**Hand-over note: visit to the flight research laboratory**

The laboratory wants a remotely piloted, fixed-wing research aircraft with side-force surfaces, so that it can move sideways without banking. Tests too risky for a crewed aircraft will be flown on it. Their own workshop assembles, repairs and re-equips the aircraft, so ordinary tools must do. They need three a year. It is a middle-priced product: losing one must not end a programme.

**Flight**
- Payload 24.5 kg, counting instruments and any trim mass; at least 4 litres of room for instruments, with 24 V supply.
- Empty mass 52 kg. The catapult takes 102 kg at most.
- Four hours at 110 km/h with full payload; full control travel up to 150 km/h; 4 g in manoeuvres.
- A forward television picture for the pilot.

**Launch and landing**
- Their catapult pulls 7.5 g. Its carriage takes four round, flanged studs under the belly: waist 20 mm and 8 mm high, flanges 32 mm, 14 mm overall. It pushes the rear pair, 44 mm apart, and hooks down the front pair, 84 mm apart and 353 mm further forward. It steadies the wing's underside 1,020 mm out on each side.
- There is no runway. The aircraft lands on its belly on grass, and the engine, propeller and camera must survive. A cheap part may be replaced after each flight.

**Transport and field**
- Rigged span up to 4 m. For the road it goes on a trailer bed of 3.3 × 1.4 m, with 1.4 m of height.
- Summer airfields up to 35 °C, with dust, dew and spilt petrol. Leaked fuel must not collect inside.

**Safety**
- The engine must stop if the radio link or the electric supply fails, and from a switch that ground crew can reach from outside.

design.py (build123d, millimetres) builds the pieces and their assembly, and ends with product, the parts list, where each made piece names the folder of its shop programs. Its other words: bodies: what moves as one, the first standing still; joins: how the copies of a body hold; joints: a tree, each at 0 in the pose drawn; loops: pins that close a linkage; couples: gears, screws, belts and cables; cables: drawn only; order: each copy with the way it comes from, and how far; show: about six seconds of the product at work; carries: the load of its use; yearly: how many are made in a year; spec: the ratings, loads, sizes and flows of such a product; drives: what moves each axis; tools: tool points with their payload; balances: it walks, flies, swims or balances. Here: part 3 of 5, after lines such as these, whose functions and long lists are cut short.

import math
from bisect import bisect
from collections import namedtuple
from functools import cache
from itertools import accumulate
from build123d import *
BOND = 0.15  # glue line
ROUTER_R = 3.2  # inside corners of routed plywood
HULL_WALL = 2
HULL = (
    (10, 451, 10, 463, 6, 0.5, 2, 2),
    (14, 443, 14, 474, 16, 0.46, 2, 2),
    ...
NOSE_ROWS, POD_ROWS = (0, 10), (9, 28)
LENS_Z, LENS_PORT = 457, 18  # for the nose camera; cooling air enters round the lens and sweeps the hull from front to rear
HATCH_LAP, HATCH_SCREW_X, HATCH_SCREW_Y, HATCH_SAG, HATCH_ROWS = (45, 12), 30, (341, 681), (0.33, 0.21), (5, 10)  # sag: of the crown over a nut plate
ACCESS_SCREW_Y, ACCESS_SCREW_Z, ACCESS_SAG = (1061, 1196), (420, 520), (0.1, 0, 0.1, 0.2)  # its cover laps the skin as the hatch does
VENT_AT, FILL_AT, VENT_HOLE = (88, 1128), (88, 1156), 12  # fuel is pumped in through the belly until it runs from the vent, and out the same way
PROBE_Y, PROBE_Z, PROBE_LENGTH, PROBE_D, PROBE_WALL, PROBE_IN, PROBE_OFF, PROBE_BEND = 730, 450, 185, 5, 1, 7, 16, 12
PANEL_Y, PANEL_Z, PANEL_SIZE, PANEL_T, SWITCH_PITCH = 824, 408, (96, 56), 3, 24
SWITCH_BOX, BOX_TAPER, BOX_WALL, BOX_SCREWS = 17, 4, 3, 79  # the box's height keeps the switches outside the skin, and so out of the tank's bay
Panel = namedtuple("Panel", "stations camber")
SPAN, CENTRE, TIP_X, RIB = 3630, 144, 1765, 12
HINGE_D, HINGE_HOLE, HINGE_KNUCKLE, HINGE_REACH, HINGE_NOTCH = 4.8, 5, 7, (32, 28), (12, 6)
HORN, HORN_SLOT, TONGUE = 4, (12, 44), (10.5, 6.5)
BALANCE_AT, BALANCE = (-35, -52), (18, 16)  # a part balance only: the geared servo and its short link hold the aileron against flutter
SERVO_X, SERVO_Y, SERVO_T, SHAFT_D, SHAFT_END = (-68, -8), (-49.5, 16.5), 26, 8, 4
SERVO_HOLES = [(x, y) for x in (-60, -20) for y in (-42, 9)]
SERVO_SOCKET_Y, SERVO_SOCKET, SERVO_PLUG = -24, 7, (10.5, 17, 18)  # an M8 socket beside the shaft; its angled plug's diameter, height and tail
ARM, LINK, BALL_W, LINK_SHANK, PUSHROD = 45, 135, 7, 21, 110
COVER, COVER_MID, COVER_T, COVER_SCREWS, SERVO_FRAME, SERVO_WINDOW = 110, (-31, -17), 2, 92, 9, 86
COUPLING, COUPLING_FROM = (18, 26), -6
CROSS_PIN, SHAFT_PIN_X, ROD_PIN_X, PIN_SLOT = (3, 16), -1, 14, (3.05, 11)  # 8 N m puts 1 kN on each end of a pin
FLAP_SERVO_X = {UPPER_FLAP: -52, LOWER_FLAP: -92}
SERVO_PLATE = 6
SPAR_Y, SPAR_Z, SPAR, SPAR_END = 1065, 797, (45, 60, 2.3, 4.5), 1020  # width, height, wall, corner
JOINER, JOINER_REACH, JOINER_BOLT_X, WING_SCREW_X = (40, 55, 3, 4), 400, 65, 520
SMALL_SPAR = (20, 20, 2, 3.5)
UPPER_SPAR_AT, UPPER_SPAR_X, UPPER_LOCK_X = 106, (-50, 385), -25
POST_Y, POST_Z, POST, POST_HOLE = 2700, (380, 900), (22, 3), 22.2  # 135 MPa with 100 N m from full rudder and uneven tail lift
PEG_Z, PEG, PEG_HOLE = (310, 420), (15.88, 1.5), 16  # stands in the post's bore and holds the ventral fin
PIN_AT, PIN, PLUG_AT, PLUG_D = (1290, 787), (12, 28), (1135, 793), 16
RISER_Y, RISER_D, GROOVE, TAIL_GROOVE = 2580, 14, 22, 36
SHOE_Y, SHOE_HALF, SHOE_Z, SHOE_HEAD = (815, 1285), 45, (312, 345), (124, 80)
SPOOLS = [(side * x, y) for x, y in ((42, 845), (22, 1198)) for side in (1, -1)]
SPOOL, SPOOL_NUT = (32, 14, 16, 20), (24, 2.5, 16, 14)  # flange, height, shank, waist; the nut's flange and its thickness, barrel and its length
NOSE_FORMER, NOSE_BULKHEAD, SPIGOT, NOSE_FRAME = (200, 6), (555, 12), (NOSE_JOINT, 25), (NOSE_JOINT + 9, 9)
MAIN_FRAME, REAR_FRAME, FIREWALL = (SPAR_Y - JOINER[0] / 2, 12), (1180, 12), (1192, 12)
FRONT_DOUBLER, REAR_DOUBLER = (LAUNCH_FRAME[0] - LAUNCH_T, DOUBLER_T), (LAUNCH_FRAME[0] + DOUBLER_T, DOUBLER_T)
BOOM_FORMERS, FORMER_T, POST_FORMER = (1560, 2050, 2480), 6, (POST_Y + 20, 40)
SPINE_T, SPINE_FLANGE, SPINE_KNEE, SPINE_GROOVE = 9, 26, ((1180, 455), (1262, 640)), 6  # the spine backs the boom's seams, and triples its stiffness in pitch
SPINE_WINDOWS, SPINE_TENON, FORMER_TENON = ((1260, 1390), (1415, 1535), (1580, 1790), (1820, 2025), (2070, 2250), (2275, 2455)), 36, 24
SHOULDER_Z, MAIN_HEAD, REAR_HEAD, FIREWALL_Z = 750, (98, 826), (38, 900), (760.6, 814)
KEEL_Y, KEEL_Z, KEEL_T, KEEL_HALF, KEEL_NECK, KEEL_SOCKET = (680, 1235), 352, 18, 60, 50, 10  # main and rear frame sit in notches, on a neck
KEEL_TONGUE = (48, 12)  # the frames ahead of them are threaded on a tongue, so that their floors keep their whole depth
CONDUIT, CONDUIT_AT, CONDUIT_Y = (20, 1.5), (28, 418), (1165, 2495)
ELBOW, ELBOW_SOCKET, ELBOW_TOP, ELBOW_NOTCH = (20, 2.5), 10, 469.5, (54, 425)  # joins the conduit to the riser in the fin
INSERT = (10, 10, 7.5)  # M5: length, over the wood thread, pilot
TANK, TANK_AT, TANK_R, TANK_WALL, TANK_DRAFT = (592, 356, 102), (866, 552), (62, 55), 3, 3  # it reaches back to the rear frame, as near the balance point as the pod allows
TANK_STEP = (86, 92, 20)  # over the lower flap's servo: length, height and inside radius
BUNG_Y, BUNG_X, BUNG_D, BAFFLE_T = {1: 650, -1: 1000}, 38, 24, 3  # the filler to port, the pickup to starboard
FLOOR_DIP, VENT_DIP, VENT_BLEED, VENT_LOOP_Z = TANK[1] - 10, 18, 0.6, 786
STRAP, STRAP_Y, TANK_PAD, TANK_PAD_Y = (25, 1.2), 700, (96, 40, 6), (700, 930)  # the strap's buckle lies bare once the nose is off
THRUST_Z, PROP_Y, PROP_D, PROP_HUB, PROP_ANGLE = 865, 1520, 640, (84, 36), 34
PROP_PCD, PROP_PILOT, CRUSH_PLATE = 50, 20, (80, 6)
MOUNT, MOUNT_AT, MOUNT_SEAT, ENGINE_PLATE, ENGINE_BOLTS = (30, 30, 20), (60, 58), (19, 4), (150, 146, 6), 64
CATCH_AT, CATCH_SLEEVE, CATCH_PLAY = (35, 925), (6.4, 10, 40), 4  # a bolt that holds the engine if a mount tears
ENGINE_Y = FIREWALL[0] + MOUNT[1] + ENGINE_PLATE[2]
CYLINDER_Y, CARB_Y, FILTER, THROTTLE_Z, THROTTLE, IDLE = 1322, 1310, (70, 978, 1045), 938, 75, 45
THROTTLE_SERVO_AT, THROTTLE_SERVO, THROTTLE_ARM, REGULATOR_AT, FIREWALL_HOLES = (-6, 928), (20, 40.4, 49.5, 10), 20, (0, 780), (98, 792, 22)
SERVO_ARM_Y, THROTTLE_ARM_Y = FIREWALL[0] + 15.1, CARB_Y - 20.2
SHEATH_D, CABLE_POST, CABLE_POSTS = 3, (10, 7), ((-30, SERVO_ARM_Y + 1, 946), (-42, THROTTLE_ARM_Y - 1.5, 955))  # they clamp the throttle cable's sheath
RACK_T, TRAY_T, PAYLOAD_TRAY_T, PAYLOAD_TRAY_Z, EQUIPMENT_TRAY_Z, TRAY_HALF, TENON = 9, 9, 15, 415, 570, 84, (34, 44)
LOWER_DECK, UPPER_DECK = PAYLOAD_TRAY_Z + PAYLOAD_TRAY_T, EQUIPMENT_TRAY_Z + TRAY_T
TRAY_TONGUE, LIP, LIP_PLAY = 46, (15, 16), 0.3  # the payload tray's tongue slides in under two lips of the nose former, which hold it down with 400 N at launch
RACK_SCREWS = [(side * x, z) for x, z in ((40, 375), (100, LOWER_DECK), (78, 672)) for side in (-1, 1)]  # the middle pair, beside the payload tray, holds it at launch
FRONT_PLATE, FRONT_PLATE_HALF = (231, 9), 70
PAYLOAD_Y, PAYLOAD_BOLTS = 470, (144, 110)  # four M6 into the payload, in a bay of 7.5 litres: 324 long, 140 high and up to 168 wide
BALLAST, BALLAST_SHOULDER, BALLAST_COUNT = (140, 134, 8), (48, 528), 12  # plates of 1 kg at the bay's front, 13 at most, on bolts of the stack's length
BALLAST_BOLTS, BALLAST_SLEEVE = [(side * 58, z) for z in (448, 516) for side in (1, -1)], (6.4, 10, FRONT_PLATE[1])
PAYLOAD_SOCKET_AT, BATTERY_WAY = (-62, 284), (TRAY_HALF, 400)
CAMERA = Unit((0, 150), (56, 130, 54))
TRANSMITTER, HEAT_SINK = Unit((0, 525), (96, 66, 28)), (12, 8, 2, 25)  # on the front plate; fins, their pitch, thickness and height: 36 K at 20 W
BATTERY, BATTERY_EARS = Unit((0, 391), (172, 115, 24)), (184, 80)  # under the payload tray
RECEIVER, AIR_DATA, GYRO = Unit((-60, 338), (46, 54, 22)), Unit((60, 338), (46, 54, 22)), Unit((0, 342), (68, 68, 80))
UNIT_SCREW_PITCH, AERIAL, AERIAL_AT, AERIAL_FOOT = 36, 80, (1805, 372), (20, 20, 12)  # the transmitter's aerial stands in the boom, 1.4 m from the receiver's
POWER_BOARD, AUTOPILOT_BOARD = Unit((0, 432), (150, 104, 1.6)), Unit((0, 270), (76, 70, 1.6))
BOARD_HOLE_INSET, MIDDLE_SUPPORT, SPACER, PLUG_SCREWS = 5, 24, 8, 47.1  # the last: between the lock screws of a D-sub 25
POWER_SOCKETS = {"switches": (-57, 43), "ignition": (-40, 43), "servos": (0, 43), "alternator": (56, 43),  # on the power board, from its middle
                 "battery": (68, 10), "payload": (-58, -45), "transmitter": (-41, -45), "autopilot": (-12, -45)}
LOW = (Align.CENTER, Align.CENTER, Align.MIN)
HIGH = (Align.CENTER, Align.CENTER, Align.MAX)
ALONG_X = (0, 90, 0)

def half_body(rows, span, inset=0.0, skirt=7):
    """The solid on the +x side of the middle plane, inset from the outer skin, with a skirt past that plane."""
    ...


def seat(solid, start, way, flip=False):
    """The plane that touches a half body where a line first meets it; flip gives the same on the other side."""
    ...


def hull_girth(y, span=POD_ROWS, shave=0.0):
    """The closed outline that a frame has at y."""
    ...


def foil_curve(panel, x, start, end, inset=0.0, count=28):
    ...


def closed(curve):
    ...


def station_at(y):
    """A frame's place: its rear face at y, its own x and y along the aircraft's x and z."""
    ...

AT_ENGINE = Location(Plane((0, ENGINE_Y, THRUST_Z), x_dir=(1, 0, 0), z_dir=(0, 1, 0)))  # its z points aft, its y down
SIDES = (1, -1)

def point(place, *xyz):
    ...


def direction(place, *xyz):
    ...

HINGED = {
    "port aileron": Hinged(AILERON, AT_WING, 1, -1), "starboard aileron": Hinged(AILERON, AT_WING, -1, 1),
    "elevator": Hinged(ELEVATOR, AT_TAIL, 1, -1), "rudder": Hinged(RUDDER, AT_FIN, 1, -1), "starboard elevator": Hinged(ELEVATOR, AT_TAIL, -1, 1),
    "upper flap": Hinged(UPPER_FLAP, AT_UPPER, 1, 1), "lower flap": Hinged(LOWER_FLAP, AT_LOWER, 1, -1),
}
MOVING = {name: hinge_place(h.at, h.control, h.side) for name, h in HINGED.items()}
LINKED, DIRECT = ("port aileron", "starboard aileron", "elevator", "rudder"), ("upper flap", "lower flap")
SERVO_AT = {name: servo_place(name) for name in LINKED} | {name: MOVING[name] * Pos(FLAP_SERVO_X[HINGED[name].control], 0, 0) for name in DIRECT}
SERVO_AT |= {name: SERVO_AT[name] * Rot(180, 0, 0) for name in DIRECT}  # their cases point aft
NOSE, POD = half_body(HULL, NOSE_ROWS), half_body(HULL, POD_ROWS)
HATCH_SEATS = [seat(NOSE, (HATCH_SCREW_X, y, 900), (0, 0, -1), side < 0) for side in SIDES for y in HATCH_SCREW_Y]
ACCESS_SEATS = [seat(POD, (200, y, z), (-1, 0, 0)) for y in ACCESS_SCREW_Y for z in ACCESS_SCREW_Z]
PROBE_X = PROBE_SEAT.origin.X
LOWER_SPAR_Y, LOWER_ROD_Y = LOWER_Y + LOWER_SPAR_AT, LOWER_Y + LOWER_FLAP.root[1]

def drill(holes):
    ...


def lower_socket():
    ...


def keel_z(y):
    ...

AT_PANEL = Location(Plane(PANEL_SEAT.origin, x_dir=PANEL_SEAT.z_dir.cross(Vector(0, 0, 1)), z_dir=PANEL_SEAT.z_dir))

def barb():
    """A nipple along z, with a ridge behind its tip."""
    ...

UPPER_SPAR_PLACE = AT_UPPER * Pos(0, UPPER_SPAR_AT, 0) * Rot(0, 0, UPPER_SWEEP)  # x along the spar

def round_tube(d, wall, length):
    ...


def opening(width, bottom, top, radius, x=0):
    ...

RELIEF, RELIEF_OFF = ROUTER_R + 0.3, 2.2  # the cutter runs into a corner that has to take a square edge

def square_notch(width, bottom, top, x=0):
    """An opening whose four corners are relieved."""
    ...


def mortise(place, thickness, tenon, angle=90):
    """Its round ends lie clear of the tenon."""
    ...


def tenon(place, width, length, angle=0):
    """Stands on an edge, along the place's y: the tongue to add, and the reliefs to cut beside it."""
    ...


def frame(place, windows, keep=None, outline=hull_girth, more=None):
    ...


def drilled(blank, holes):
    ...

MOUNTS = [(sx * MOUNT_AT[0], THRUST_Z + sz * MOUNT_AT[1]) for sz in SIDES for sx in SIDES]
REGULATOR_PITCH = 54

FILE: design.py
def boom_former(y):
    """Half a former, with a tenon for the spine; the conduit passes the port one."""
    outline, (tongue, reliefs) = Face(hull_girth(y)), tenon((SPINE_T / 2 + BOND, CONDUIT_AT[1]), FORMER_TENON, SPINE_T / 2, 90)
    with BuildPart() as former:
        with BuildSketch():
            add(outline)
            with Locations((SPINE_T / 2 + BOND, CONDUIT_AT[1])):
                Rectangle(200, 400, align=(Align.MAX, Align.CENTER), mode=Mode.SUBTRACT)
            add(tongue)
            add(reliefs, mode=Mode.SUBTRACT)
            with Locations(CONDUIT_AT):
                Circle(CONDUIT[0] / 2 + 0.1, mode=Mode.SUBTRACT)
        extrude(amount=FORMER_T)
    return former.part


def make_front_boom_former():
    return boom_former(BOOM_FORMERS[0])


def make_middle_boom_former():
    return boom_former(BOOM_FORMERS[1])


def make_rear_boom_former():
    return boom_former(BOOM_FORMERS[2])


@cache
def crest_z(y):
    return seat(POD, (0.01, y, 900), (0, 0, -1)).origin.Z


def make_spine():
    """Runs from the rear frame to the post former; its own x and y are the aircraft's y and z."""
    section = half_body(HULL, POD_ROWS, HULL_WALL + BOND).intersect(Plane.YZ.offset(SPINE_T / 2)).faces()[0]
    profile, deck = Plane.YZ.offset(SPINE_T / 2).to_local_coords(section), KEEL_Z + KEEL_T + BOND
    (front, _), (_, top), rear = *SPINE_KNEE, POST_FORMER[0] - POST_FORMER[1] + SPINE_GROOVE
    tongue, reliefs = tenon((front, CONDUIT_AT[1]), SPINE_TENON, REAR_FRAME[1], 90)
    windows = [Pos((a + b) / 2, 0) * opening(b - a, keel_z(b) + SPINE_FLANGE, crest_z(b) - SPINE_FLANGE, 25) for a, b in SPINE_WINDOWS]
    windows += [mortise((y - FORMER_T / 2, CONDUIT_AT[1]), FORMER_T, FORMER_TENON) for y in BOOM_FORMERS]
    windows += [opening(*ELBOW_NOTCH, top, 8, RISER_Y)]
    with BuildPart() as spine:
        with BuildSketch() as plate:
            Polygon((front, deck), (KEEL_Y[1] + 5, deck), (KEEL_Y[1] + 5, 300), (rear, 300), (rear, top), *SPINE_KNEE[::-1], align=None)
            fillet(plate.vertices().sort_by_distance((KEEL_Y[1] + 5, deck, 0))[0], ROUTER_R)
            add(profile, mode=Mode.INTERSECT)
            add(tongue)
            add([reliefs, *windows], mode=Mode.SUBTRACT)
        extrude(amount=SPINE_T, dir=(0, 0, 1))
    return spine.part


POST_FORMER_HOLES = [(Plane((0, 480, POST_FORMER[0] - POST_Y), z_dir=(0, 1, 0)), d, 480 - z) for d, z in ((PEG_HOLE, 355), (POST_HOLE, POST_Z[0]))]


def spine_groove():
    return opening(SPINE_T + 2 * BOND, 340, 500, ROUTER_R)


def post_former_blank():
    return frame(POST_FORMER, [])


def make_post_former():
    """A block in the boom that holds the fin post's foot."""
    blank, groove = post_former_blank(), spine_groove()
    with BuildPart() as former:
        add(blank)
        extrude(Plane.XY.offset(POST_FORMER[1]) * groove, SPINE_GROOVE, dir=(0, 0, -1), mode=Mode.SUBTRACT)
        add(drill(POST_FORMER_HOLES), mode=Mode.SUBTRACT)
        with Locations(Plane((0, POST_Z[0], POST_FORMER[0] - POST_Y), z_dir=(0, -1, 0))):  # the drill's point is the post's seat
            Cone(POST_HOLE / 2, 0, POST_HOLE / 2 / math.tan(math.radians(59)), align=LOW, mode=Mode.SUBTRACT)
    return former.part


PLATE_X = {"upper flap": -SERVO_T / 2 - SERVO_PLATE, "lower flap": SERVO_T / 2}  # the lower servo's screws face the access cover
LOWER_PLATE_Y, LOWER_PLATE_TOP, PLATE_BRACE, PLATE_TENON_Y, PLATE_TENON = (1082, 1160), 456, 22, 1132, 36
KEEL_SHOULDER = REAR_DOUBLER[0]


def keel_outline():
    """Its shoulders set the stations of launch frame and rear frame, and its notches that of the main frame."""
    stations = ((MAIN_FRAME[0] - MAIN_FRAME[1], MAIN_FRAME[0]), (REAR_FRAME[0] - REAR_FRAME[1], KEEL_Y[1] + 20))
    notches = [square_notch(40, front - BOND, rear + BOND, side * (KEEL_NECK + 20)) for front, rear in stations for side in SIDES]
    notches += [square_notch(60, KEEL_Y[0] - 20, KEEL_SHOULDER + BOND, side * (KEEL_TONGUE[0] / 2 + 30)) for side in SIDES]
    with BuildSketch() as outline:
        with Locations((0, sum(KEEL_Y) / 2)):
            RectangleRounded(2 * KEEL_HALF, KEEL_Y[1] - KEEL_Y[0], 12)
        add(notches, mode=Mode.SUBTRACT)
        with Locations((0, LOWER_ROD_Y)):
            Circle(COUPLING[0] / 2 + 1, mode=Mode.SUBTRACT)
        with Locations(*SPOOLS[2:]):
            Circle(SPOOL_NUT[2] / 2 + 0.1, mode=Mode.SUBTRACT)
        with Locations((PLATE_X["lower flap"] + SERVO_PLATE / 2, PLATE_TENON_Y)):
            SlotOverall(PLATE_TENON + SERVO_PLATE + 1, SERVO_PLATE + 0.3, rotation=90, mode=Mode.SUBTRACT)
    return outline.sketch


def keel_rebate():
    return opening(KEEL_TONGUE[0] + 14, KEEL_Y[0] - 7, KEEL_SHOULDER + BOND, ROUTER_R)


def make_keel_board():
    outline, socket, rebate = keel_outline(), lower_socket(), keel_rebate()
    with BuildPart() as board:
        extrude(outline, KEEL_T)
        extrude(socket, KEEL_SOCKET, mode=Mode.SUBTRACT)
        extrude(Plane.XY.offset(KEEL_TONGUE[1]) * rebate, KEEL_T, mode=Mode.SUBTRACT)
    return board.part


def saddle_trench():
    return opening(KEEL_TONGUE[0] + 2 * BOND, -TANK_PAD[1] / 2 - 7, TANK_PAD[1] / 2 + 7, ROUTER_R)


def make_tank_saddle():
    """Across the tongue's tip, for the tank's front pad and its strap."""
    trench = saddle_trench()
    with BuildPart() as saddle:
        Box(2 * KEEL_HALF, TANK_PAD[1], KEEL_T, align=LOW)
        extrude(trench, KEEL_TONGUE[1] + BOND, mode=Mode.SUBTRACT)
    return saddle.part


def servo_plate(name, corners, reliefs=()):
    with BuildPart() as plate:
        with BuildSketch():
            Polygon(*corners, align=None)
            with Locations(*[(p.Y, p.Z) for p in (point(SERVO_AT[name], *hole, 0) for hole in SERVO_HOLES)]):
                Circle(2.25, mode=Mode.SUBTRACT)
            for relief in reliefs:
                with Locations(relief):
                    Circle(RELIEF, mode=Mode.SUBTRACT)
        extrude(amount=SERVO_PLATE)
    return plate.part


def make_upper_servo_plate():
    foot, rear = SPAR_Z + JOINER[1] / 2, REAR_FRAME[0] - REAR_FRAME[1]
    return servo_plate("upper flap", [(SPAR_Y - 15, foot), (rear, foot), (rear, REAR_HEAD[1] - 5), (SPAR_Y + 5, REAR_HEAD[1] + 20), (SPAR_Y - 15, REAR_HEAD[1] - 20)])


def make_lower_servo_plate():
    """Its head is braced on the rear frame, over the conduit. With the tank drawn forward, its servo is unscrewed through the access opening,
    lifted off the torque rod and taken out over the plate."""
    (front, rear), foot, brace, wall = LOWER_PLATE_Y, KEEL_Z + KEEL_T, LOWER_PLATE_TOP - PLATE_BRACE, REAR_FRAME[0] - REAR_FRAME[1]
    a, b = (PLATE_TENON_Y + way * PLATE_TENON / 2 for way in (-1, 1))
    corners = [(front, foot), (a, foot), (a, KEEL_Z + 2), (b, KEEL_Z + 2), (b, foot), (rear, foot), (rear, brace - 2 * (wall - rear)), (wall, brace), (wall, LOWER_PLATE_TOP),
               (front + SERVO_PLATE, LOWER_PLATE_TOP), (front, LOWER_PLATE_TOP - SERVO_PLATE)]
    return servo_plate("lower flap", corners, [(a - RELIEF_OFF, foot - RELIEF_OFF), (b + RELIEF_OFF, foot - RELIEF_OFF)])


SPOOL_SHANK, SPOOL_RIM, SPOOL_BORE = KEEL_Z + KEEL_T - SPOOL_NUT[3] - SHOE_Z[0], 3, 6.6
SPOOL_CHAMFER = 0.5  # on both edges of each flange, for the hand and the carriage's fork


def make_catapult_spool():
    """The carriage's fork takes its waist and hooks over its lower flange; its shank bears on its nut, so that the bolt clamps steel on steel."""
    flange, height, shank, waist = SPOOL
    with BuildPart() as spool:
        with BuildSketch(Plane.XZ):
            Polygon((SPOOL_BORE / 2, -height), (flange / 2, -height), (flange / 2, SPOOL_RIM - height), (waist / 2, SPOOL_RIM - height), (waist / 2, -SPOOL_RIM), (flange / 2, -SPOOL_RIM),
                    (flange / 2, 0), (shank / 2, 0), (shank / 2, SPOOL_SHANK - 0.5), (shank / 2 - 0.5, SPOOL_SHANK), (SPOOL_BORE / 2, SPOOL_SHANK), align=None)
        revolve(axis=Axis.Z)
        chamfer(spool.edges().filter_by(GeomType.CIRCLE).group_by(SortBy.RADIUS)[-1], SPOOL_CHAMFER)
    return spool.part


def make_spool_nut():
    """Bonded in; its flange passes a front spool's pull to the launch frame's edge grain, at 10 MPa."""
    flange, thickness, barrel, length = SPOOL_NUT
    with BuildPart() as body:
        Cylinder(flange / 2, thickness, align=LOW)
        Cylinder(barrel / 2, length, align=HIGH)
        chamfer([body.edges().sort_by(Axis.Z)[k] for k in (0, -1)], 0.5)
        Cylinder(3, 4 * length, mode=Mode.SUBTRACT)  # M6
    return body.part


# ---------------------------------------------------------------- tank


def tank_outline(inset):
    """Seen from the side, with x aft."""
    (x, z), (length, height, radius) = (size / 2 - inset for size in TANK[:2]), TANK_STEP
    hollow = (x - length, height - z, 0)
    with BuildSketch() as outline:
        Polygon((-x, -z), (x - length, -z), hollow[:2], (x, height - z), (x, z), (-x, z), align=None)
        fillet(outline.vertices().sort_by_distance(hollow)[1:], TANK_R[0] - inset)
        fillet(outline.vertices().sort_by_distance(hollow)[0], radius + inset)
    return outline.sketch


def tank_form(side, inset, skirt=0):
    outline = tank_outline(inset)
    with BuildPart() as form:
        extrude(Plane.XY.offset(-skirt) * outline, skirt + TANK[2] - inset)
        draft(form.faces().sort_by(Axis.Z)[1:-1], Plane.XY, TANK_DRAFT)
        fillet(form.faces().sort_by(Axis.Z)[-1].edges(), TANK_R[1] - inset)
        if side < 0:
            mirror(about=Plane.YZ, mode=Mode.REPLACE)
    return form.part


BUNG_SEATS = {side: Plane((side * (y - TANK_AT[0]), TANK[1] / 2 - BUNG_X * math.tan(math.radians(TANK_DRAFT)), BUNG_X), x_dir=(1, 0, 0),
                          z_dir=(0, math.cos(math.radians(TANK_DRAFT)), math.sin(math.radians(TANK_DRAFT)))) for side, y in BUNG_Y.items()}
TANK_HOLES = {side: [(plane.offset(1), BUNG_D, 8)] for side, plane in BUNG_SEATS.items()}


def tank_half(side):
    outer, inner = tank_form(side, 0), tank_form(side, TANK_WALL, 5)
    with BuildPart() as half:
        add(outer)
        add([inner, *drill(TANK_HOLES[side])], mode=Mode.SUBTRACT)
    return half.part


def make_tank_half():
    """To port."""
    return tank_half(1)


def make_starboard_tank_half():
    return tank_half(-1)


def tank_corners(inset):
    """The tank's section before its corners are rounded, from the top round the port side."""
    top, half = TANK[1] / 2 - inset, TANK[2] - inset
    edge = top - half * math.tan(math.radians(TANK_DRAFT))
    return [(0, top), (half, edge), (half, -edge), (0, -top), (-half, -edge), (-half, edge)]


def tank_section(inset):
    with BuildSketch() as section:
        Polygon(*tank_corners(inset)[::-1], align=None)
        fillet(section.vertices().filter_by(lambda v: abs(v.X) > 1), TANK_R[1] - inset)
    return section.sketch


def make_tank_baffle():
    inset = TANK_WALL + 0.05
    section = tank_section(inset)
    with BuildPart() as baffle:
        with BuildSketch():
            add(section)
            with GridLocations(1, TANK[1] - 2 * inset, 1, 2):
                Circle(22, mode=Mode.SUBTRACT)
            with GridLocations(90, 95, 2, 3):
                Circle(15, mode=Mode.SUBTRACT)
        extrude(amount=BAFFLE_T)
    return baffle.part


def make_tank_pad():
    with BuildPart() as pad:
        with BuildSketch():
            RectangleRounded(*TANK_PAD[:2], 4)
        extrude(amount=TANK_PAD[2])
    return pad.part


def make_tank_strap():
    """Webbing drawn tight round the tank and its saddle, with its buckle."""
    top, shoulder = [(x, z + TANK_AT[1]) for x, z in tank_corners(-0.1)[:2]]
    side = [(KEEL_HALF + 0.3, KEEL_Z - 0.05, 0.3), (shoulder[0], 401, TANK_R[1]), (*shoulder, TANK_R[1])]
    corners = [*side, (*top, 20), *[(-x, z, r) for x, z, r in side[::-1]]]
    with BuildPart() as band:
        with BuildSketch() as loop:
            Polygon(*[c[:2] for c in corners], align=None)
            for x, z, radius in corners:
                fillet(loop.vertices().sort_by_distance((x, z, 0))[0], radius)
            inside = loop.sketch
            offset(amount=STRAP[1])
            add(inside, mode=Mode.SUBTRACT)
        extrude(amount=STRAP[0] / 2, both=True)
        with Locations(Location((shoulder[0] + 0.5, TANK_AT[1], 0), -90)):
            Box(30, 5, STRAP[0] + 6, align=(Align.CENTER, Align.MIN, Align.CENTER))
    return band.part


NIPPLE_Z, NIPPLE, FILLER_WAYS = 9, 22, (-5, 5)


def tank_fitting(ways, dips, aft):
    """An elbow with a dip tube for each way, its nipple pointing aft."""
    turn = (0, 90 * aft, 0)
    with BuildPart() as fitting:
        Cylinder(BUNG_D / 2 - 0.1, TANK_WALL + 1, align=HIGH)
        Cylinder(BUNG_D / 2 + 5, 3, align=LOW)
        Cylinder(5.5 + max(ways), 14, align=LOW)
        for y, dip in zip(ways, dips):
            with Locations((0, y)):
                Cylinder(3.5, dip, align=HIGH)
        with Locations(*[(0, y, NIPPLE_Z) for y in ways]):
            Cylinder(3.2, NIPPLE, rotation=turn, align=LOW)
            Cylinder(2.2, NIPPLE, rotation=turn, align=LOW, mode=Mode.SUBTRACT)
        with Locations(*[(0, y, 12) for y in ways]):
            Cylinder(2.5, TANK[1] + 5, align=HIGH, mode=Mode.SUBTRACT)
    return fitting.part


def flanged_bush(hole, length):
    with BuildPart() as bush:
        Cylinder(hole / 2 - 0.05, length, align=HIGH)
        Cylinder(hole / 2 + 3, 2, align=LOW)
        Cylinder(hole / 2 - 2, 30, mode=Mode.SUBTRACT)
    return bush.part


def make_vent_bush():
    return flanged_bush(VENT_HOLE, 6)


def make_lead_bush():
    return flanged_bush(VENT_HOLE, 3)


def make_fuel_coupling():
    """It shuts itself when the pump's hose is pulled off."""
    bush = flanged_bush(VENT_HOLE, 8)
    with BuildPart() as coupling:
        add(bush)
        with Locations((0, 0, -4)):
            Cylinder(VENT_HOLE / 2 - 1, 4, align=HIGH)
            Cylinder(3.2, 14, align=HIGH)
            Cylinder(2.2, 14, align=HIGH, mode=Mode.SUBTRACT)
    return coupling.part


def make_firewall_bush():
    return flanged_bush(FIREWALL_HOLES[2], FIREWALL[1] + 1)


def make_filler():
    """The filling way reaches the floor, so that it also empties the tank. The vent's tube ends at the full level; a bleed under the roof
    lets the air above that out as the fuel warms, and breaks a siphon. The tank has no cap inside the hull."""
    return drilled(tank_fitting(FILLER_WAYS, (FLOOR_DIP, VENT_DIP), 1), [(Plane((4, FILLER_WAYS[1], -TANK_WALL - 2), z_dir=(1, 0, 0)), VENT_BLEED, 4)])


def make_fuel_pickup():
    return tank_fitting((0,), (FLOOR_DIP,), -1)


# ---------------------------------------------------------------- equipment rack


def make_rack_plate():
    """Closes the bulkhead against the tank's bay, and is the tank's front stop; glue fills the mortises' round ends."""
    slots = [mortise((way * TENON[0], z + t / 2), t, TENON[1], 0) for way in SIDES for z, t in ((PAYLOAD_TRAY_Z, PAYLOAD_TRAY_T), (EQUIPMENT_TRAY_Z, TRAY_T))]
    with BuildPart() as plate:
        with BuildSketch() as outline:
            side = [(50, 364), (84, 386), (108, 418), (108, 476), (113, 500), (113, 560), (104, 630), (89, 682), (58, 706)]
            Polygon(*side, *[(-x, z) for x, z in side[::-1]], align=None)
            fillet(outline.vertices(), 15)
            with Locations(*RACK_SCREWS):
                Circle(2.75, mode=Mode.SUBTRACT)
            add(slots, mode=Mode.SUBTRACT)
        extrude(amount=RACK_T)
    return plate.part


def unit_screws(unit):
    return [(unit.at[0], unit.at[1] + way * UNIT_SCREW_PITCH / 2) for way in SIDES]


def board_holes(board):
    corners = [(sx * (board.size[0] / 2 - BOARD_HOLE_INSET), sy * (board.size[1] / 2 - BOARD_HOLE_INSET)) for sy in SIDES for sx in SIDES]
    return corners + [(sx * MIDDLE_SUPPORT, 0) for sx in SIDES] * (board is POWER_BOARD)


BOARD_SCREWS = [(board.at[0] + x, board.at[1] + y) for board in (POWER_BOARD, AUTOPILOT_BOARD) for x, y in board_holes(board)]
PAYLOAD_UNITS, EQUIPMENT_UNITS = (CAMERA,), (RECEIVER, AIR_DATA, GYRO)
BATTERY_SCREWS = [(BATTERY.at[0] + sx * BATTERY_EARS[1] / 2, BATTERY.at[1] + sy * BATTERY_EARS[0] / 2) for sy in SIDES for sx in SIDES]


def tray(side, thickness, units, holes, windows=()):
    """With tenons for the rack plate, mortises for the front plate, and a notch for the battery's lead."""
    rear = NOSE_BULKHEAD[0]
    tongues, reliefs = zip(*[tenon((way * TENON[0], rear), TENON[1], RACK_T) for way in SIDES])
    slots = [mortise((way * TENON[0], FRONT_PLATE[0] - FRONT_PLATE[1] / 2), FRONT_PLATE[1], TENON[1], 0) for way in SIDES]
    with BuildPart() as plate:
        with BuildSketch() as outline:
            Polygon(*side, (TRAY_HALF, rear), (-TRAY_HALF, rear), *[(-x, y) for x, y in side[::-1]], align=None)
            fillet(outline.vertices().filter_by(lambda v: v.Y < rear - 1), 8)
            add(tongues)
            add([*reliefs, *slots], mode=Mode.SUBTRACT)
            for d, places in ((4.5, [hole for unit in units for hole in unit_screws(unit)]), (16, [BATTERY_WAY]), *holes):
                with Locations(*places):
                    Circle(d / 2, mode=Mode.SUBTRACT)
            for x, y, width, length in windows:
                with Locations((x, y)):
                    RectangleRounded(width, length, 10, mode=Mode.SUBTRACT)
        extrude(amount=thickness)
    return plate.part


CAMERA_SEAT = (9, PAYLOAD_TRAY_T - TRAY_T)  # sinks its screws' heads, which pass over the nose former's sill


def payload_tray_blank():
    bolts = [(sx * PAYLOAD_BOLTS[0] / 2, PAYLOAD_Y + sy * PAYLOAD_BOLTS[1] / 2) for sy in SIDES for sx in SIDES]
    side = [(28, 112), (TRAY_TONGUE, 175), (TRAY_TONGUE, 210), (FRONT_PLATE_HALF, 210), (TRAY_HALF, 275)]
    return tray(side, PAYLOAD_TRAY_T, PAYLOAD_UNITS, [(6.5, bolts), (2, BATTERY_SCREWS)])


def make_payload_tray():
    """A beam from the nose former to the rack plate."""
    return drilled(payload_tray_blank(), [(Plane(hole, z_dir=(0, 0, -1)), *CAMERA_SEAT) for hole in unit_screws(CAMERA)])


def make_equipment_tray():
    return tray([(66, 212), (TRAY_HALF, 275)], TRAY_T, EQUIPMENT_UNITS, [(2, BOARD_SCREWS), (PLUG_D + 0.2, [PAYLOAD_SOCKET_AT])], [(*AUTOPILOT_BOARD.at, 40, 40), (0, 405, 100, 30), (0, 459, 100, 30)])


def make_front_plate():
    """Stands between the trays' front ends, and carries the transmitter and the ballast."""
    foot, head = LOWER_DECK, EQUIPMENT_TRAY_Z
    tongues, reliefs = zip(*[tenon((way * TENON[0], z), TENON[1], TRAY_T, angle) for way in SIDES for z, angle in ((foot, 180), (head, 0))])
    with BuildPart() as plate:
        with BuildSketch():
            with Locations((0, (foot + head) / 2)):
                Rectangle(2 * FRONT_PLATE_HALF, head - foot)
            add(tongues)
            add(reliefs, mode=Mode.SUBTRACT)
            with Locations(*unit_screws(TRANSMITTER)):
                Circle(2.25, mode=Mode.SUBTRACT)
            with Locations(*BALLAST_BOLTS):
                Circle(BALLAST_SLEEVE[1] / 2 + 0.1, mode=Mode.SUBTRACT)
        extrude(amount=FRONT_PLATE[1])
    return plate.part


def make_ballast_plate():
    """Stands on the payload tray. Its shoulders clear the payload's plug, and its slot the transmitter's screws."""
    (width, height, thickness), (neck, shoulder) = BALLAST, BALLAST_SHOULDER
    side = [(width / 2, LOWER_DECK), (width / 2, shoulder), (neck, shoulder), (neck, LOWER_DECK + height)]
    with BuildPart() as plate:
        with BuildSketch() as outline:
            Polygon(*side, *[(-x, z) for x, z in side[::-1]], align=None)
            fillet(outline.vertices(), 4)
            with Locations(TRANSMITTER.at):
                SlotCenterToCenter(UNIT_SCREW_PITCH, 12, rotation=90, mode=Mode.SUBTRACT)
            with Locations(*BALLAST_BOLTS):
                Circle(3.3, mode=Mode.SUBTRACT)
        extrude(amount=thickness)
    return plate.part


def circuit_board(board, *holes):
    with BuildPart() as laminate:
        with BuildSketch():
            Rectangle(*board.size[:2])
            with Locations(*board_holes(board), *holes):
                Circle(1.6, mode=Mode.SUBTRACT)
        extrude(amount=board.size[2])
    return laminate.part


def make_power_board():
    x, y = POWER_SOCKETS["servos"]
    return circuit_board(POWER_BOARD, *[(x + side * PLUG_SCREWS / 2, y) for side in SIDES])


def make_autopilot_board():
    return circuit_board(AUTOPILOT_BOARD)


def boxed_unit(unit, radius=4, screwed=True):
    with BuildPart() as case:
        with BuildSketch():
            RectangleRounded(*unit.size[:2], radius)
        extrude(amount=unit.size[2])
        fillet(case.faces().sort_by(Axis.Z)[-1].edges(), 3.5)
        if screwed:
            with GridLocations(1, UNIT_SCREW_PITCH, 1, 2):
                Cylinder(2, 9, align=LOW, mode=Mode.SUBTRACT)
    return case.part


def make_camera():
    case, front = boxed_unit(CAMERA), -CAMERA.size[1] / 2
    with BuildPart() as camera:
        add(case)
        with Locations(Plane((0, front, LENS_Z - LOWER_DECK), z_dir=(0, -1, 0))):
            Cylinder(14, 48, align=LOW)
            Cone(14, 5, CAMERA.at[1] + front - HULL[0][0] - 5, align=LOW)
    return camera.part


def with_aerial(base, at):
    with BuildPart() as body:
        add(base)
        with Locations(at):
            Cylinder(5, 12, align=LOW)
            Cone(4, 2.5, AERIAL, align=LOW)
    return body.part


def make_transmitter():
    case, (count, pitch, thickness, height) = boxed_unit(TRANSMITTER), HEAT_SINK
    with BuildPart() as transmitter:
        add(case)
        with Locations((0, 0, TRANSMITTER.size[2] - 2)), GridLocations(pitch, 1, count, 1):
            Box(thickness, TRANSMITTER.size[1] - 8, height + 2, align=LOW)
    return transmitter.part


def make_video_aerial():
    with BuildPart() as foot:
        Box(*AERIAL_FOOT, align=LOW)
    return with_aerial(foot.part, (0, 0, AERIAL_FOOT[2]))


def make_battery():
    """Twenty sub-C cells in one layer."""
    case = boxed_unit(BATTERY, screwed=False)
    with BuildPart() as pack:
        add(case)
        with BuildSketch():
            with GridLocations(1, BATTERY_EARS[1], 1, 2):
                SlotCenterToCenter(BATTERY_EARS[0], 10)
            with GridLocations(*BATTERY_EARS, 2, 2):
                Circle(1.7, mode=Mode.SUBTRACT)
        extrude(amount=2.5)
    return pack.part


def make_receiver():
    return with_aerial(boxed_unit(RECEIVER), (RECEIVER.size[0] / 2 - 9, RECEIVER.size[1] / 2 - 9, RECEIVER.size[2]))


AIR_PORTS = (8, 14), (-8, 14)  # pitot, static


def make_air_data_unit():
    case, nipple = boxed_unit(AIR_DATA), barb()
    with BuildPart() as sensor:
        add(case)
        with Locations(*[(*port, AIR_DATA.size[2]) for port in AIR_PORTS]):
            add(nipple)
    return sensor.part


def make_vertical_gyro():
    return boxed_unit(GYRO, 30)


# ---------------------------------------------------------------- engine, with z along the crank from its mounting face

ENGINE_BOLT_AT = [(sx * ENGINE_BOLTS / 2, sy * ENGINE_BOLTS / 2) for sy in SIDES for sx in SIDES]
CASE, CASE_END, NOSE_END, STAGGER = 84, 146, 232, 8
CYLINDER_AT, HUB_AT = CYLINDER_Y - ENGINE_Y, PROP_Y - PROP_HUB[1] / 2 - ENGINE_Y
PORT_X, PLUG_X, PORT_FACE = 66, 118, 46
STUB, STUB_FLANGE, STUB_LEAN = (28, 1), (40, 4), 45  # pipe and wall; the flange is square, so that one stub serves either cylinder
STUB_NECK, STUB_BEND, STUB_TURN, STUB_RISE = 16, 42, 105, 130
FINS, FIN_PITCH = (40, 43, 44, 44, 44, 44, 44, 43, 41, 37, 32), 7  # their radii, from the cylinder's foot


def make_engine_plate():
    with BuildPart() as plate:
        with BuildSketch():
            RectangleRounded(*ENGINE_PLATE[:2], 14)
            with Locations((CABLE_POSTS[1][0], THRUST_Z - CABLE_POSTS[1][2])):
                SlotCenterPoint((0, 20), (0, 0), 16)
                Circle(2.25, mode=Mode.SUBTRACT)
            with Locations((CATCH_AT[0], THRUST_Z - CATCH_AT[1])):
                Circle(17)
                Circle(CATCH_SLEEVE[1] / 2 + CATCH_PLAY, mode=Mode.SUBTRACT)
            Circle(28, mode=Mode.SUBTRACT)
            with GridLocations(2 * MOUNT_AT[0], 2 * MOUNT_AT[1], 2, 2):
                Circle(4.5, mode=Mode.SUBTRACT)
            with Locations(*ENGINE_BOLT_AT):
                Circle(3.3, mode=Mode.SUBTRACT)
        extrude(amount=ENGINE_PLATE[2])
    return plate.part


def make_crankcase():
    """With the alternator and the magneto in its back."""
    with BuildPart() as case:
        with BuildSketch(Plane.XZ):
            Polygon((0, 0), (53, 0), (53, 16), (46, 18), (46, 42), (36, 44), (36, CASE_END), (24, NOSE_END - 20), (24, NOSE_END), (0, NOSE_END), align=None)
        revolve(axis=Axis.Z)
        with BuildSketch(Plane.XY.offset(44)):
            RectangleRounded(CASE, CASE, 12)
        extrude(amount=CASE_END - 44)
        with Locations((0, 0, 46)):
            Cylinder(10.05, NOSE_END, align=LOW, mode=Mode.SUBTRACT)
        with Locations((0, 0, CYLINDER_AT)):
            Cylinder(33, 60.2, mode=Mode.SUBTRACT)
        with Locations(*ENGINE_BOLT_AT):
            Cylinder(3, 13, align=LOW, mode=Mode.SUBTRACT)
    return case.part


def make_crankshaft():
    with BuildPart() as crank:
        with BuildSketch(Plane.XZ):
            Polygon((0, 47), (10, 47), (10, CYLINDER_AT - 30), (32, CYLINDER_AT - 30), (32, CYLINDER_AT + 30), (10, CYLINDER_AT + 30), (10, NOSE_END + 1), (21, NOSE_END + 1), (21, HUB_AT - 24),
                    (38, HUB_AT - 17), (38, HUB_AT), (PROP_PILOT / 2 - 0.05, HUB_AT), (PROP_PILOT / 2 - 0.05, HUB_AT + PROP_HUB[1] + 4),
                    (PROP_PILOT / 2 - 1, HUB_AT + PROP_HUB[1] + 5), (0, HUB_AT + PROP_HUB[1] + 5), align=None)
        revolve(axis=Axis.Z)
        with Locations((0, 0, HUB_AT)), PolarLocations(PROP_PCD / 2, 6):
            Cylinder(3, 16, align=HIGH, mode=Mode.SUBTRACT)
    return crank.part


def make_cylinder():
    with BuildPart() as cylinder:
        with BuildSketch(Plane.YZ.offset(CASE / 2)):
            RectangleRounded(60, 76, 8)
        extrude(amount=7)
        with Locations((CASE / 2, 0, 0)):
            Cylinder(29, 7 + FIN_PITCH * len(FINS), rotation=ALONG_X, align=LOW)
        for k, radius in enumerate(FINS):
            with Locations((CASE / 2 + 13 + FIN_PITCH * k, 0, 0)):
                Cylinder(radius, 2.5, rotation=ALONG_X, align=LOW)
        with Locations((PORT_X, 0, 0)):
            Box(33, 34, PORT_FACE, align=LOW)
        with Locations((PLUG_X, 0, 0)):
            Cylinder(9.5, PORT_FACE, align=LOW)
    return cylinder.part

def make_exhaust_stub():
    """Turns the gas up, outboard and a little ahead: away from the propeller, the wing and the air filter."""
    (d, wall), (flange, thickness) = STUB, STUB_FLANGE
    with BuildPart() as stub:
        with BuildLine(Plane.XZ) as path:
            neck = Line((0, 0), (0, STUB_NECK))
            elbow = JernArc(neck @ 1, neck % 1, STUB_BEND, -STUB_TURN)
            Line(elbow @ 1, elbow @ 1 + (elbow % 1) * STUB_RISE)
        with BuildSketch():
            Circle(d / 2)
            Circle(d / 2 - wall, mode=Mode.SUBTRACT)
        sweep(path=path.line)
        with BuildSketch():
            RectangleRounded(flange, flange, 8, rotation=STUB_LEAN)
            Circle(d / 2 - wall, mode=Mode.SUBTRACT)
        extrude(amount=thickness)
    return stub.part


def make_spark_plug():
    """M14 x 1.25, under its screened cap."""
    with BuildPart() as plug:
        with BuildSketch():
            RegularPolygon(8, 6, major_radius=False)
        extrude(amount=7)
        Cylinder(7.5, 30, align=LOW)
        fillet(plug.edges().sort_by(Axis.Z)[-1], 3)
    return plug.part


def make_carburettor():
    """Stands on the crankcase along z, with the throttle's spindle along y."""
    spindle = THROTTLE_Z - THRUST_Z - CASE / 2
    with BuildPart() as carb:
        Box(50, 52, 14, align=LOW)
        Box(40, 40, 48, align=LOW)
        Cylinder(17, FILTER[1] - THRUST_Z - CASE / 2, align=LOW)
        with Locations((-20, 0, spindle)):
            Cylinder(3.2, 12, rotation=(0, -90, 0), align=LOW)
        with Locations((0, 0, spindle)):
            Cylinder(2.55, 40, rotation=(90, 0, 0), mode=Mode.SUBTRACT)
    return carb.part


def make_air_filter():
    with BuildPart() as air_filter:
        Cylinder(FILTER[0] / 2, FILTER[2] - FILTER[1], align=LOW)
        fillet(air_filter.edges().filter_by(GeomType.CIRCLE), 10)
    return air_filter.part


def lever(length, thickness, hub, shaft, shaft_length):
    """A short arm along y on a shaft that runs down from it."""
    with BuildPart() as arm:
        with BuildSketch():
            Circle(hub / 2)
            SlotCenterPoint((0, length / 2), (0, length), 7)
            with Locations((0, length)):
                Circle(1.1, mode=Mode.SUBTRACT)
        extrude(amount=thickness)
        Cylinder(shaft / 2, shaft_length, align=HIGH)
    return arm.part


def make_throttle():
    arm = lever(THROTTLE_ARM, 3, 12, 5, 43)
    with BuildPart() as throttle:
        add(arm)
        with Locations((0, 0, -40.4)):
            Cylinder(4, 2.6, align=HIGH)
    return throttle.part


def make_throttle_servo():
    width, length, pitch, across = THROTTLE_SERVO
    with BuildPart() as case:
        with BuildSketch(Plane.XY.offset(-26.7)):
            RectangleRounded(width, length, 1.5)
        extrude(amount=36.7)
        with BuildSketch():
            Rectangle(width - 1, pitch + 5)
            with GridLocations(across, pitch, 2, 2):
                Circle(1.7, mode=Mode.SUBTRACT)
        extrude(amount=2.5)
        with Locations((0, length / 4, 0)):
            Cylinder(6.5, 11.6, align=LOW)
            Cylinder(3, 11.6, align=LOW, mode=Mode.SUBTRACT)
    return case.part


def make_throttle_servo_arm():
    return lever(THROTTLE_ARM, 2, 12, 5.9, 15)


POST_HEIGHTS = CABLE_POSTS[0][1] - FIREWALL[0], CABLE_POSTS[1][1] - ENGINE_Y


def post_holes(height):
    """M4 in the foot, M4 in the tip for the set screw, and the sheath's hole across."""
    return [(Plane((0, 0, 0), z_dir=(0, 0, -1)), 4, 11), (Plane((0, 0, height + CABLE_POST[1])), 4, 9), (Plane((CABLE_POST[0] / 2, 0, height), z_dir=(1, 0, 0)), SHEATH_D + 0.2, CABLE_POST[0] + 2)]


def cable_post(height):
    holes = post_holes(height)
    with BuildPart() as post:
        Cylinder(CABLE_POST[0] / 2, height + CABLE_POST[1], align=LOW)
        add(drill(holes), mode=Mode.SUBTRACT)
        for mouth, _, depth in holes[:2]:  # the tapping drill runs on past the thread
            with Locations(mouth):
                Cylinder(1.65, depth + 3, align=HIGH, mode=Mode.SUBTRACT)
            with Locations(mouth.offset(-depth - 3)):
                Cone(0, 1.65, 1, align=HIGH, mode=Mode.SUBTRACT)
    return post.part


def make_short_cable_post():
    return cable_post(POST_HEIGHTS[0])


def make_long_cable_post():
    return cable_post(POST_HEIGHTS[1])


def make_regulator():
    with BuildPart() as case:
        with BuildSketch():
            RectangleRounded(30, 62, 4)
            with GridLocations(1, REGULATOR_PITCH, 1, 2):
                Circle(1.7, mode=Mode.SUBTRACT)
        extrude(amount=2.5)
        Box(30, 44, 14, align=LOW)
        with GridLocations(7, 1, 5, 1):
            Box(2, 44, 24, align=LOW)
    return case.part


def make_rubber_mount():
    with BuildPart() as mount:
        Cylinder(MOUNT[0] / 2, MOUNT[1], align=LOW)
        with Locations((0, 0, MOUNT[1] / 2)):
            Cylinder(4, MOUNT[1] + 2 * MOUNT[2])
        chamfer([mount.edges().sort_by(Axis.Z)[k] for k in (0, -1)], 1)
    return mount.part


PROP_PITCH = 460
BLADE = ((28, 44, 0.6), (70, 46, 0.38), (120, 56, 0.2), (180, 60, 0.14), (240, 54, 0.11), (290, 42, 0.1), (312, 30, 0.1), (PROP_D / 2, 16, 0.12))  # radius, chord, thickness


def make_propeller():
    sections = []
    for radius, chord, thick in BLADE:
        flat, twist = (0, -0.45 * chord, chord, thick), min(math.degrees(math.atan(PROP_PITCH / (2 * math.pi * radius))), 12 + radius / 3)
        sections.append(Pos(radius, 0, PROP_HUB[1] / 2) * Rot(twist, 0, 0) * closed(foil_curve(Panel((flat, (1, *flat[1:])), -0.03), 0, -0.98, 0.98, count=20)))
    blade = Solid.make_loft(sections)
    with BuildPart() as propeller:
        Cylinder(PROP_HUB[0] / 2, PROP_HUB[1], align=LOW, rotation=(0, 0, 90))
        with PolarLocations(0, 2):
            add(blade)
        Cylinder(PROP_PILOT / 2, PROP_HUB[1], align=LOW, mode=Mode.SUBTRACT)
        with PolarLocations(PROP_PCD / 2, 6):
            Cylinder(3.15, PROP_HUB[1], align=LOW, mode=Mode.SUBTRACT)
    return propeller.part


def make_crush_plate():
    with BuildPart() as plate:
        Cylinder(CRUSH_PLATE[0] / 2, CRUSH_PLATE[1], align=LOW)
        Cylinder(PROP_PILOT / 2, CRUSH_PLATE[1], align=LOW, mode=Mode.SUBTRACT)
        chamfer(plate.edges().filter_by(GeomType.CIRCLE), 0.5)
        with PolarLocations(PROP_PCD / 2, 6):
            Cylinder(3.3, CRUSH_PLATE[1], align=LOW, mode=Mode.SUBTRACT)
    return plate.part


# ---------------------------------------------------------------- servos, hinges, plugs and fasteners


def make_servo_case():
    """Tapped on both flat sides, so that it lies either way up."""
    with BuildPart() as case:
        with Locations((sum(SERVO_X) / 2, sum(SERVO_Y) / 2, 0)):
            Box(SERVO_X[1] - SERVO_X[0], SERVO_Y[1] - SERVO_Y[0], SERVO_T)
        fillet(case.edges().filter_by(Axis.X), 2.5)
        with Locations((SERVO_X[1], 0, 0)):
            Cylinder(9, 1.5, rotation=ALONG_X, align=LOW)
            Cylinder(SHAFT_D / 2 + 0.03, 30, rotation=ALONG_X, mode=Mode.SUBTRACT)
        with Locations(*[(*hole, way * SERVO_T / 2) for hole in SERVO_HOLES for way in SIDES]):
            Cylinder(2, 16, mode=Mode.SUBTRACT)
        with Locations((SERVO_X[1], SERVO_SOCKET_Y, 0)):
            Cylinder(4, SERVO_SOCKET, rotation=ALONG_X, align=LOW)
    return case.part


def make_servo_plug():
    """Moulded on its lead; its ring nut locks it on the servo's socket."""
    d, height, tail = SERVO_PLUG
    with BuildPart() as plug:
        Cylinder(d / 2, height, rotation=ALONG_X, align=LOW)
        chamfer(plug.edges().filter_by(GeomType.CIRCLE), 0.5)
        with Locations((height - d / 2, 0, 0)):
            Cone(4.5, 3.2, tail, rotation=(90, 0, 0), align=LOW)
        Cylinder(4, SERVO_SOCKET + 0.5, rotation=ALONG_X, align=LOW, mode=Mode.SUBTRACT)
    return plug.part


def make_servo_shaft():
    with BuildPart() as shaft:
        with Locations((SHAFT_END, 0, 0)):
            Cylinder(SHAFT_D / 2, SHAFT_END - SERVO_X[1] + 14.9, rotation=ALONG_X, align=HIGH)
        chamfer(shaft.edges().sort_by(Axis.X)[-1], 0.5)
        with Locations((SHAFT_PIN_X, 0, 0)):
            Cylinder(CROSS_PIN[0] / 2, 2 * SHAFT_D, rotation=(90, 0, 0), mode=Mode.SUBTRACT)
    return shaft.part


def make_servo_arm():
    with BuildPart() as arm:
        with BuildSketch(Plane.YZ):
            Polygon((-8, 0), (-5.5, -ARM), (5.5, -ARM), (8, 0), align=None)
            with Locations((0, -ARM)):
                Circle(6)
                Circle(1.55, mode=Mode.SUBTRACT)
        extrude(amount=HORN / 2, both=True)
        with Locations((COUPLING_FROM, 0, 0)):
            Cylinder(9, SHAFT_END - COUPLING_FROM, rotation=ALONG_X, align=LOW)
        Cylinder(SHAFT_D / 2, 20, rotation=ALONG_X, mode=Mode.SUBTRACT)
    return arm.part


BALL_D = 9


def make_ball_link():
    with BuildPart() as link:
        Cylinder(6.5, 5, rotation=ALONG_X)
        with Locations(Plane((0, LINK_SHANK, 0), z_dir=(0, -1, 0))):
            Cylinder(3.2, LINK_SHANK - 5, align=LOW)
            Cylinder(2, 11, align=LOW, mode=Mode.SUBTRACT)
        Sphere(BALL_D / 2 + 0.03, rotation=ALONG_X, mode=Mode.SUBTRACT)
    return link.part


def make_link_ball():
    with BuildPart() as ball:
        Sphere(BALL_D / 2, rotation=ALONG_X)
        Box(BALL_W, 20, 20, mode=Mode.INTERSECT)
        Cylinder(1.53, BALL_W, rotation=ALONG_X, mode=Mode.SUBTRACT)
    return ball.part


def hinge_half(reach, width):
    with BuildPart() as half:
        Cylinder(HINGE_KNUCKLE / 2, width, rotation=ALONG_X)
        Cylinder(HINGE_D / 2, abs(reach), rotation=(-math.copysign(90, reach), 0, 0), align=LOW)
        chamfer(half.edges().sort_by(Axis.Y)[-1 if reach > 0 else 0], 0.6)
    return half.part


def make_hinge_fork():
    blank = hinge_half(-HINGE_REACH[0], 9)
    with BuildPart() as fork:
        add(blank)
        Cylinder(HINGE_KNUCKLE / 2 + 0.2, 5.2, rotation=ALONG_X, mode=Mode.SUBTRACT)
        with Locations((0, -2.5, 0)):
            for x in (-3.55, 3.55):
                with Locations((x, -2, 0)):
                    Box(1.9, 5, 4)
            with Locations((0, -3.6, 0)):
                Box(9, 3, 4)
        Cylinder(1.53, 9, rotation=ALONG_X, mode=Mode.SUBTRACT)
    return fork.part


def make_hinge_tongue():
    blank = hinge_half(HINGE_REACH[1], 5)
    with BuildPart() as tongue:
        add(blank)
        Cylinder(1.5, 9, rotation=ALONG_X)
    return tongue.part


def panel_socket():
    with BuildPart() as socket:
        Cylinder(PLUG_D / 2, RIB + 10, align=HIGH)
        with Locations((0, 0, -RIB)):
            Cylinder(PLUG_D / 2 + 3, 2, align=HIGH)
        Cylinder(5.1, 10.5, align=HIGH, mode=Mode.SUBTRACT)
    return socket.part


def make_root_socket():
    return panel_socket()


def make_payload_socket():
    return panel_socket()


def make_root_plug():
    with BuildPart() as plug:
        Cylinder(PLUG_D / 2, RIB, align=LOW)
        Cylinder(5, 10, align=HIGH)
        chamfer(plug.edges().sort_by(Axis.Z)[0], 1)
    return plug.part


def make_toggle_switch():
    with BuildPart() as switch:
        with Locations((0, 0, -PANEL_T)):
            Box(13.2, 12.7, 9.7, align=HIGH)
            with GridLocations(4.7, 4.8, 3, 2):
                Box(0.8, 2, 13.9, align=HIGH)
            Cylinder(3, 9, align=LOW)
            Cone(0.8, 1.5, 19.5, align=LOW)
    return switch.part


HEADS = {"ISO4762": {3: (5.5, 3, 2.5), 4: (7, 4, 3), 5: (8.5, 5, 4), 6: (10, 6, 5), 8: (13, 8, 6)}, "ISO7380": {4: (7.6, 2.2, 2.5), 5: (9.5, 2.75, 3)},
         "TAPPING": {2.9: (5.5, 2.4, 2), 3.5: (6.6, 2.9, 2.5), 4.2: (8, 3.5, 3)}}


@cache
def screw(kind, d, length):
    head, height, key = HEADS[kind][d]
    tip = (0.1 * d, 0.8 * d) if kind == "TAPPING" else (0.38 * d, 0.12 * d)
    crown = [(head / 2, 0.9 * height), (0.45 * head, height)] if kind == "ISO4762" else [(head / 2, 0.2 * height), (0.42 * head, 0.6 * height), (0.28 * head, height)]
    with BuildPart() as bolt:
        with BuildSketch(Plane.XZ):
            Polygon((0, -length), (tip[0], -length), (d / 2, tip[1] - length), (d / 2, 0), (head / 2, 0), *crown, (0, height), align=None)
        revolve(axis=Axis.Z)
        with BuildSketch(Plane.XY.offset(height)):
            RegularPolygon(key / 2, 6, major_radius=False)
        extrude(amount=-0.55 * height, mode=Mode.SUBTRACT)
    return bolt.part


def nut(d, flats, height, collar=0):
    with BuildPart() as body:
        with BuildSketch():
            RegularPolygon(flats / 2, 6, major_radius=False)
        extrude(amount=height)
        Cylinder(0.47 * flats, height + collar, align=LOW)
        Cylinder(d / 2, height + collar, align=LOW, mode=Mode.SUBTRACT)
    return body.part


def sleeve(bore, d, length):
    return round_tube(d, (d - bore) / 2, length)


def pin(d, length, align=HIGH):
    with BuildPart() as body:
        Cylinder(d / 2, length, align=align)
        chamfer(body.edges().filter_by(GeomType.CIRCLE), 0.11 * d)
    return body.part


def make_spring_pin():
    blank = pin(*CROSS_PIN)
    with BuildPart() as rolled_pin:
        add(blank)
        Cylinder(CROSS_PIN[0] / 2 - 0.6, CROSS_PIN[1], align=HIGH, mode=Mode.SUBTRACT)
        Box(0.4, CROSS_PIN[0], CROSS_PIN[1], align=(Align.CENTER, Align.MAX, Align.MAX), mode=Mode.SUBTRACT)
    return rolled_pin.part


def make_frame_insert():
    d, (length, thread, pilot) = 5, INSERT
    with BuildPart() as insert:
        Cylinder(thread / 2, length, align=HIGH)
        chamfer(insert.edges().sort_by(Axis.Z)[0], (thread - pilot) / 2 - 0.3)
        Cylinder(d / 2, length, align=HIGH, mode=Mode.SUBTRACT)
        with BuildSketch():
            RegularPolygon(d / 2 + 0.1, 6, major_radius=False)
        extrude(amount=-0.5 * d - 1, mode=Mode.SUBTRACT)
    return insert.part


# ---------------------------------------------------------------- places of the copies

UP, DOWN, AFT, AHEAD, PORT, STARBOARD = (0, 0, 1), (0, 0, -1), (0, 1, 0), (0, -1, 0), (1, 0, 0), (-1, 0, 0)
ROLL, ABOUT_FACE = Rot(180, 0, 0), Rot(0, 0, 180)
SERVOS = LINKED + DIRECT
AILERONS = LINKED[:2]


def facing(way, *xyz):
    return Location(Plane(xyz, z_dir=way))


def abeam(x):
    """A rib's place: its own x and y along the aircraft's y and z."""
    return Location(Plane.YZ.offset(x))


def tip_place(at, panel):
    return at * abeam(panel.stations[-1][0])


def outward(name, x, y, z):
    """On a servo's cover side, looking out."""
    face = HINGED[name].face
    return SERVO_AT[name] * facing((0, 0, face), x, y, face * z)


def in_slot(name, k):
    return MOVING[name] * Pos(HINGED[name].control.slots[k], 0, 0) * Rot(0, 90 + 90 * HINGED[name].face, 0) * abeam(-HORN / 2)


def eyes(name):
    """The two ends of a pushrod, on the servo's arm and on the horn, each with the hinge's directions."""
    control, _, _, face = HINGED[name]
    reach = Pos((HORN + BALL_W) / 2, 0, face * ARM)
    return [Location(SERVO_AT[name].position, MOVING[name].orientation) * reach, MOVING[name] * Pos(control.slots[0], 0, 0) * reach]


def link_ends(name):
    """The same two places, each with y along the rod to the other."""
    ends, along = [eye.position for eye in eyes(name)], direction(MOVING[name], 1, 0, 0)
    return [Location(Plane(a, x_dir=along, z_dir=along.cross(b - a))) for a, b in (ends, ends[::-1])]


def rolled(name):
    return Rot(90 + 90 * HINGED[name].face, 0, 0)


HINGES = [(name, x) for name, hinged in HINGED.items() for x in hinged.control.hinges]
EYES, LINK_ENDS = [eye for name in LINKED for eye in eyes(name)], [end for name in LINKED for end in link_ends(name)]
COUPLING_AT = [MOVING[name] * Pos(FLAP_SERVO_X[HINGED[name].control], 0, 0) for name in DIRECT]
COVER_CORNERS = [(COVER_MID[0] + sx * COVER_SCREWS / 2, COVER_MID[1] + sy * COVER_SCREWS / 2) for sy in SIDES for sx in SIDES]
WEIGHT_AT = [in_slot(name, 1) * Pos(*BALANCE_AT, 0) for name in AILERONS]
SPAR_AT = [Pos(0, SPAR_Y, SPAR_Z) * turn for turn in (Rot(0, 0, 0), ABOUT_FACE)]
ROOTS = [facing((side, 0, 0), side * CENTRE, *PLUG_AT) for side in SIDES]
TANK_HALVES = [Pos(0, *TANK_AT) * turn * abeam(0) for turn in (Rot(0, 0, 0), ABOUT_FACE)]
FILLER_AT, PICKUP_AT = (half * Location(BUNG_SEATS[side]) for half, side in zip(TANK_HALVES, SIDES))
CYLINDERS = [AT_ENGINE * Pos(0, 0, CYLINDER_AT - side * STAGGER) * Rot(0, 0, 90 - 90 * side) for side in SIDES]
ON_FIREWALL = Location(Plane((0, FIREWALL[0], 0), x_dir=UP, z_dir=AFT))
AT_THROTTLE_SERVO = Pos(THROTTLE_SERVO_AT[0], 0, THROTTLE_SERVO_AT[1]) * ON_FIREWALL
AT_THROTTLE_ARM = AT_THROTTLE_SERVO * Pos(0, THROTTLE_SERVO[1] / 4, SERVO_ARM_Y - FIREWALL[0]) * Rot(0, 0, -IDLE)
AT_THROTTLE = Pos(0, 0, THROTTLE_Z) * station_at(THROTTLE_ARM_Y) * Rot(0, 0, IDLE)
AT_PROBES = [Pos(side * PROBE_X, PROBE_Y, PROBE_Z) * Rot(0, 90 - 90 * side, 0) for side in SIDES]
AT_BOSSES = [Location(Plane((side * (PROBE_X - PROBE_IN), PROBE_Y, PROBE_Z), x_dir=UP, z_dir=(side, 0, 0))) for side in SIDES]
SWITCHES, PANEL_SCREWS = ([AT_PANEL * Pos(way * pitch / 2, 0, SWITCH_BOX + PANEL_T) for way in SIDES] for pitch in (SWITCH_PITCH, BOX_SCREWS))
SERVO_PLUGS = {name: SERVO_AT[name] * Pos(SERVO_X[1], SERVO_SOCKET_Y, 0) for name in SERVOS}
PLATE_SIDE = {name: math.copysign(1, PLATE_X[name]) for name in DIRECT}
PLATE_SCREWS = [facing((side, 0, 0), *point(SERVO_AT[name], *hole, 0)) * Pos(0, 0, SERVO_T / 2 + SERVO_PLATE) for name, side in PLATE_SIDE.items() for hole in SERVO_HOLES]
BOARD_Z = UPPER_DECK + SPACER
WASHER, RACK_WASHER, CATCH_WASHERS = (8.4, 16, 1.6), (5.3, 15, 1), ((6.4, 25, 1.5), (6.4, 12, 1.6))
BALLAST_WASHER, BALLAST_SEATS = (6.4, 18, 1.6), [facing(AHEAD, x, FRONT_PLATE[0] - FRONT_PLATE[1], z) for x, z in BALLAST_BOLTS]
BALLAST_AT = [station_at(FRONT_PLATE[0] + BALLAST[2] * (k + 1)) for k in range(BALLAST_COUNT)]
UNDER_TRAYS = [(*hole, z) for units, z in ((PAYLOAD_UNITS, PAYLOAD_TRAY_Z + CAMERA_SEAT[1]), (EQUIPMENT_UNITS, EQUIPMENT_TRAY_Z)) for unit in units for hole in unit_screws(unit)]
BOLT_HEADS = [facing(AFT, side * JOINER_BOLT_X, SPAR_Y + JOINER[0] / 2, SPAR_Z) for side in SIDES]
BOLT_NUTS = [facing(AHEAD, side * JOINER_BOLT_X, MAIN_FRAME[0] - MAIN_FRAME[1], SPAR_Z) for side in SIDES]
NUT_PLATES = [place * Pos(x, 0, section[2] - section[1] / 2) for place, x, section in (
    *[(place, WING_SCREW_X, JOINER) for place in SPAR_AT], (UPPER_SPAR_PLACE, UPPER_LOCK_X, SMALL_SPAR))]
NUT_PLATES += [Location(Plane(plane.offset(-HULL_WALL - sag).origin, x_dir=Vector(way).project_to_plane(plane), z_dir=-plane.z_dir))
               for plane, sag, way in zip(HATCH_SEATS + ACCESS_SEATS, 2 * HATCH_SAG + ACCESS_SAG, 4 * [AFT] + 2 * [AFT, UP])]
MOUNT_SEATS = [facing(AHEAD, x, FIREWALL[0] - FIREWALL[1] + MOUNT_SEAT[1], z) for x, z in MOUNTS]
CATCH_ENDS = facing(AFT, CATCH_AT[0], FIREWALL[0] + CATCH_SLEEVE[2], CATCH_AT[1]), facing(AHEAD, CATCH_AT[0], FIREWALL[0] - FIREWALL[1], CATCH_AT[1])
POST_FEET = [Location(Plane((x, y - height, z), x_dir=PORT, z_dir=AFT)) for (x, y, z), height in zip(CABLE_POSTS, POST_HEIGHTS)]
RACK_BACK = NOSE_BULKHEAD[0] + RACK_T
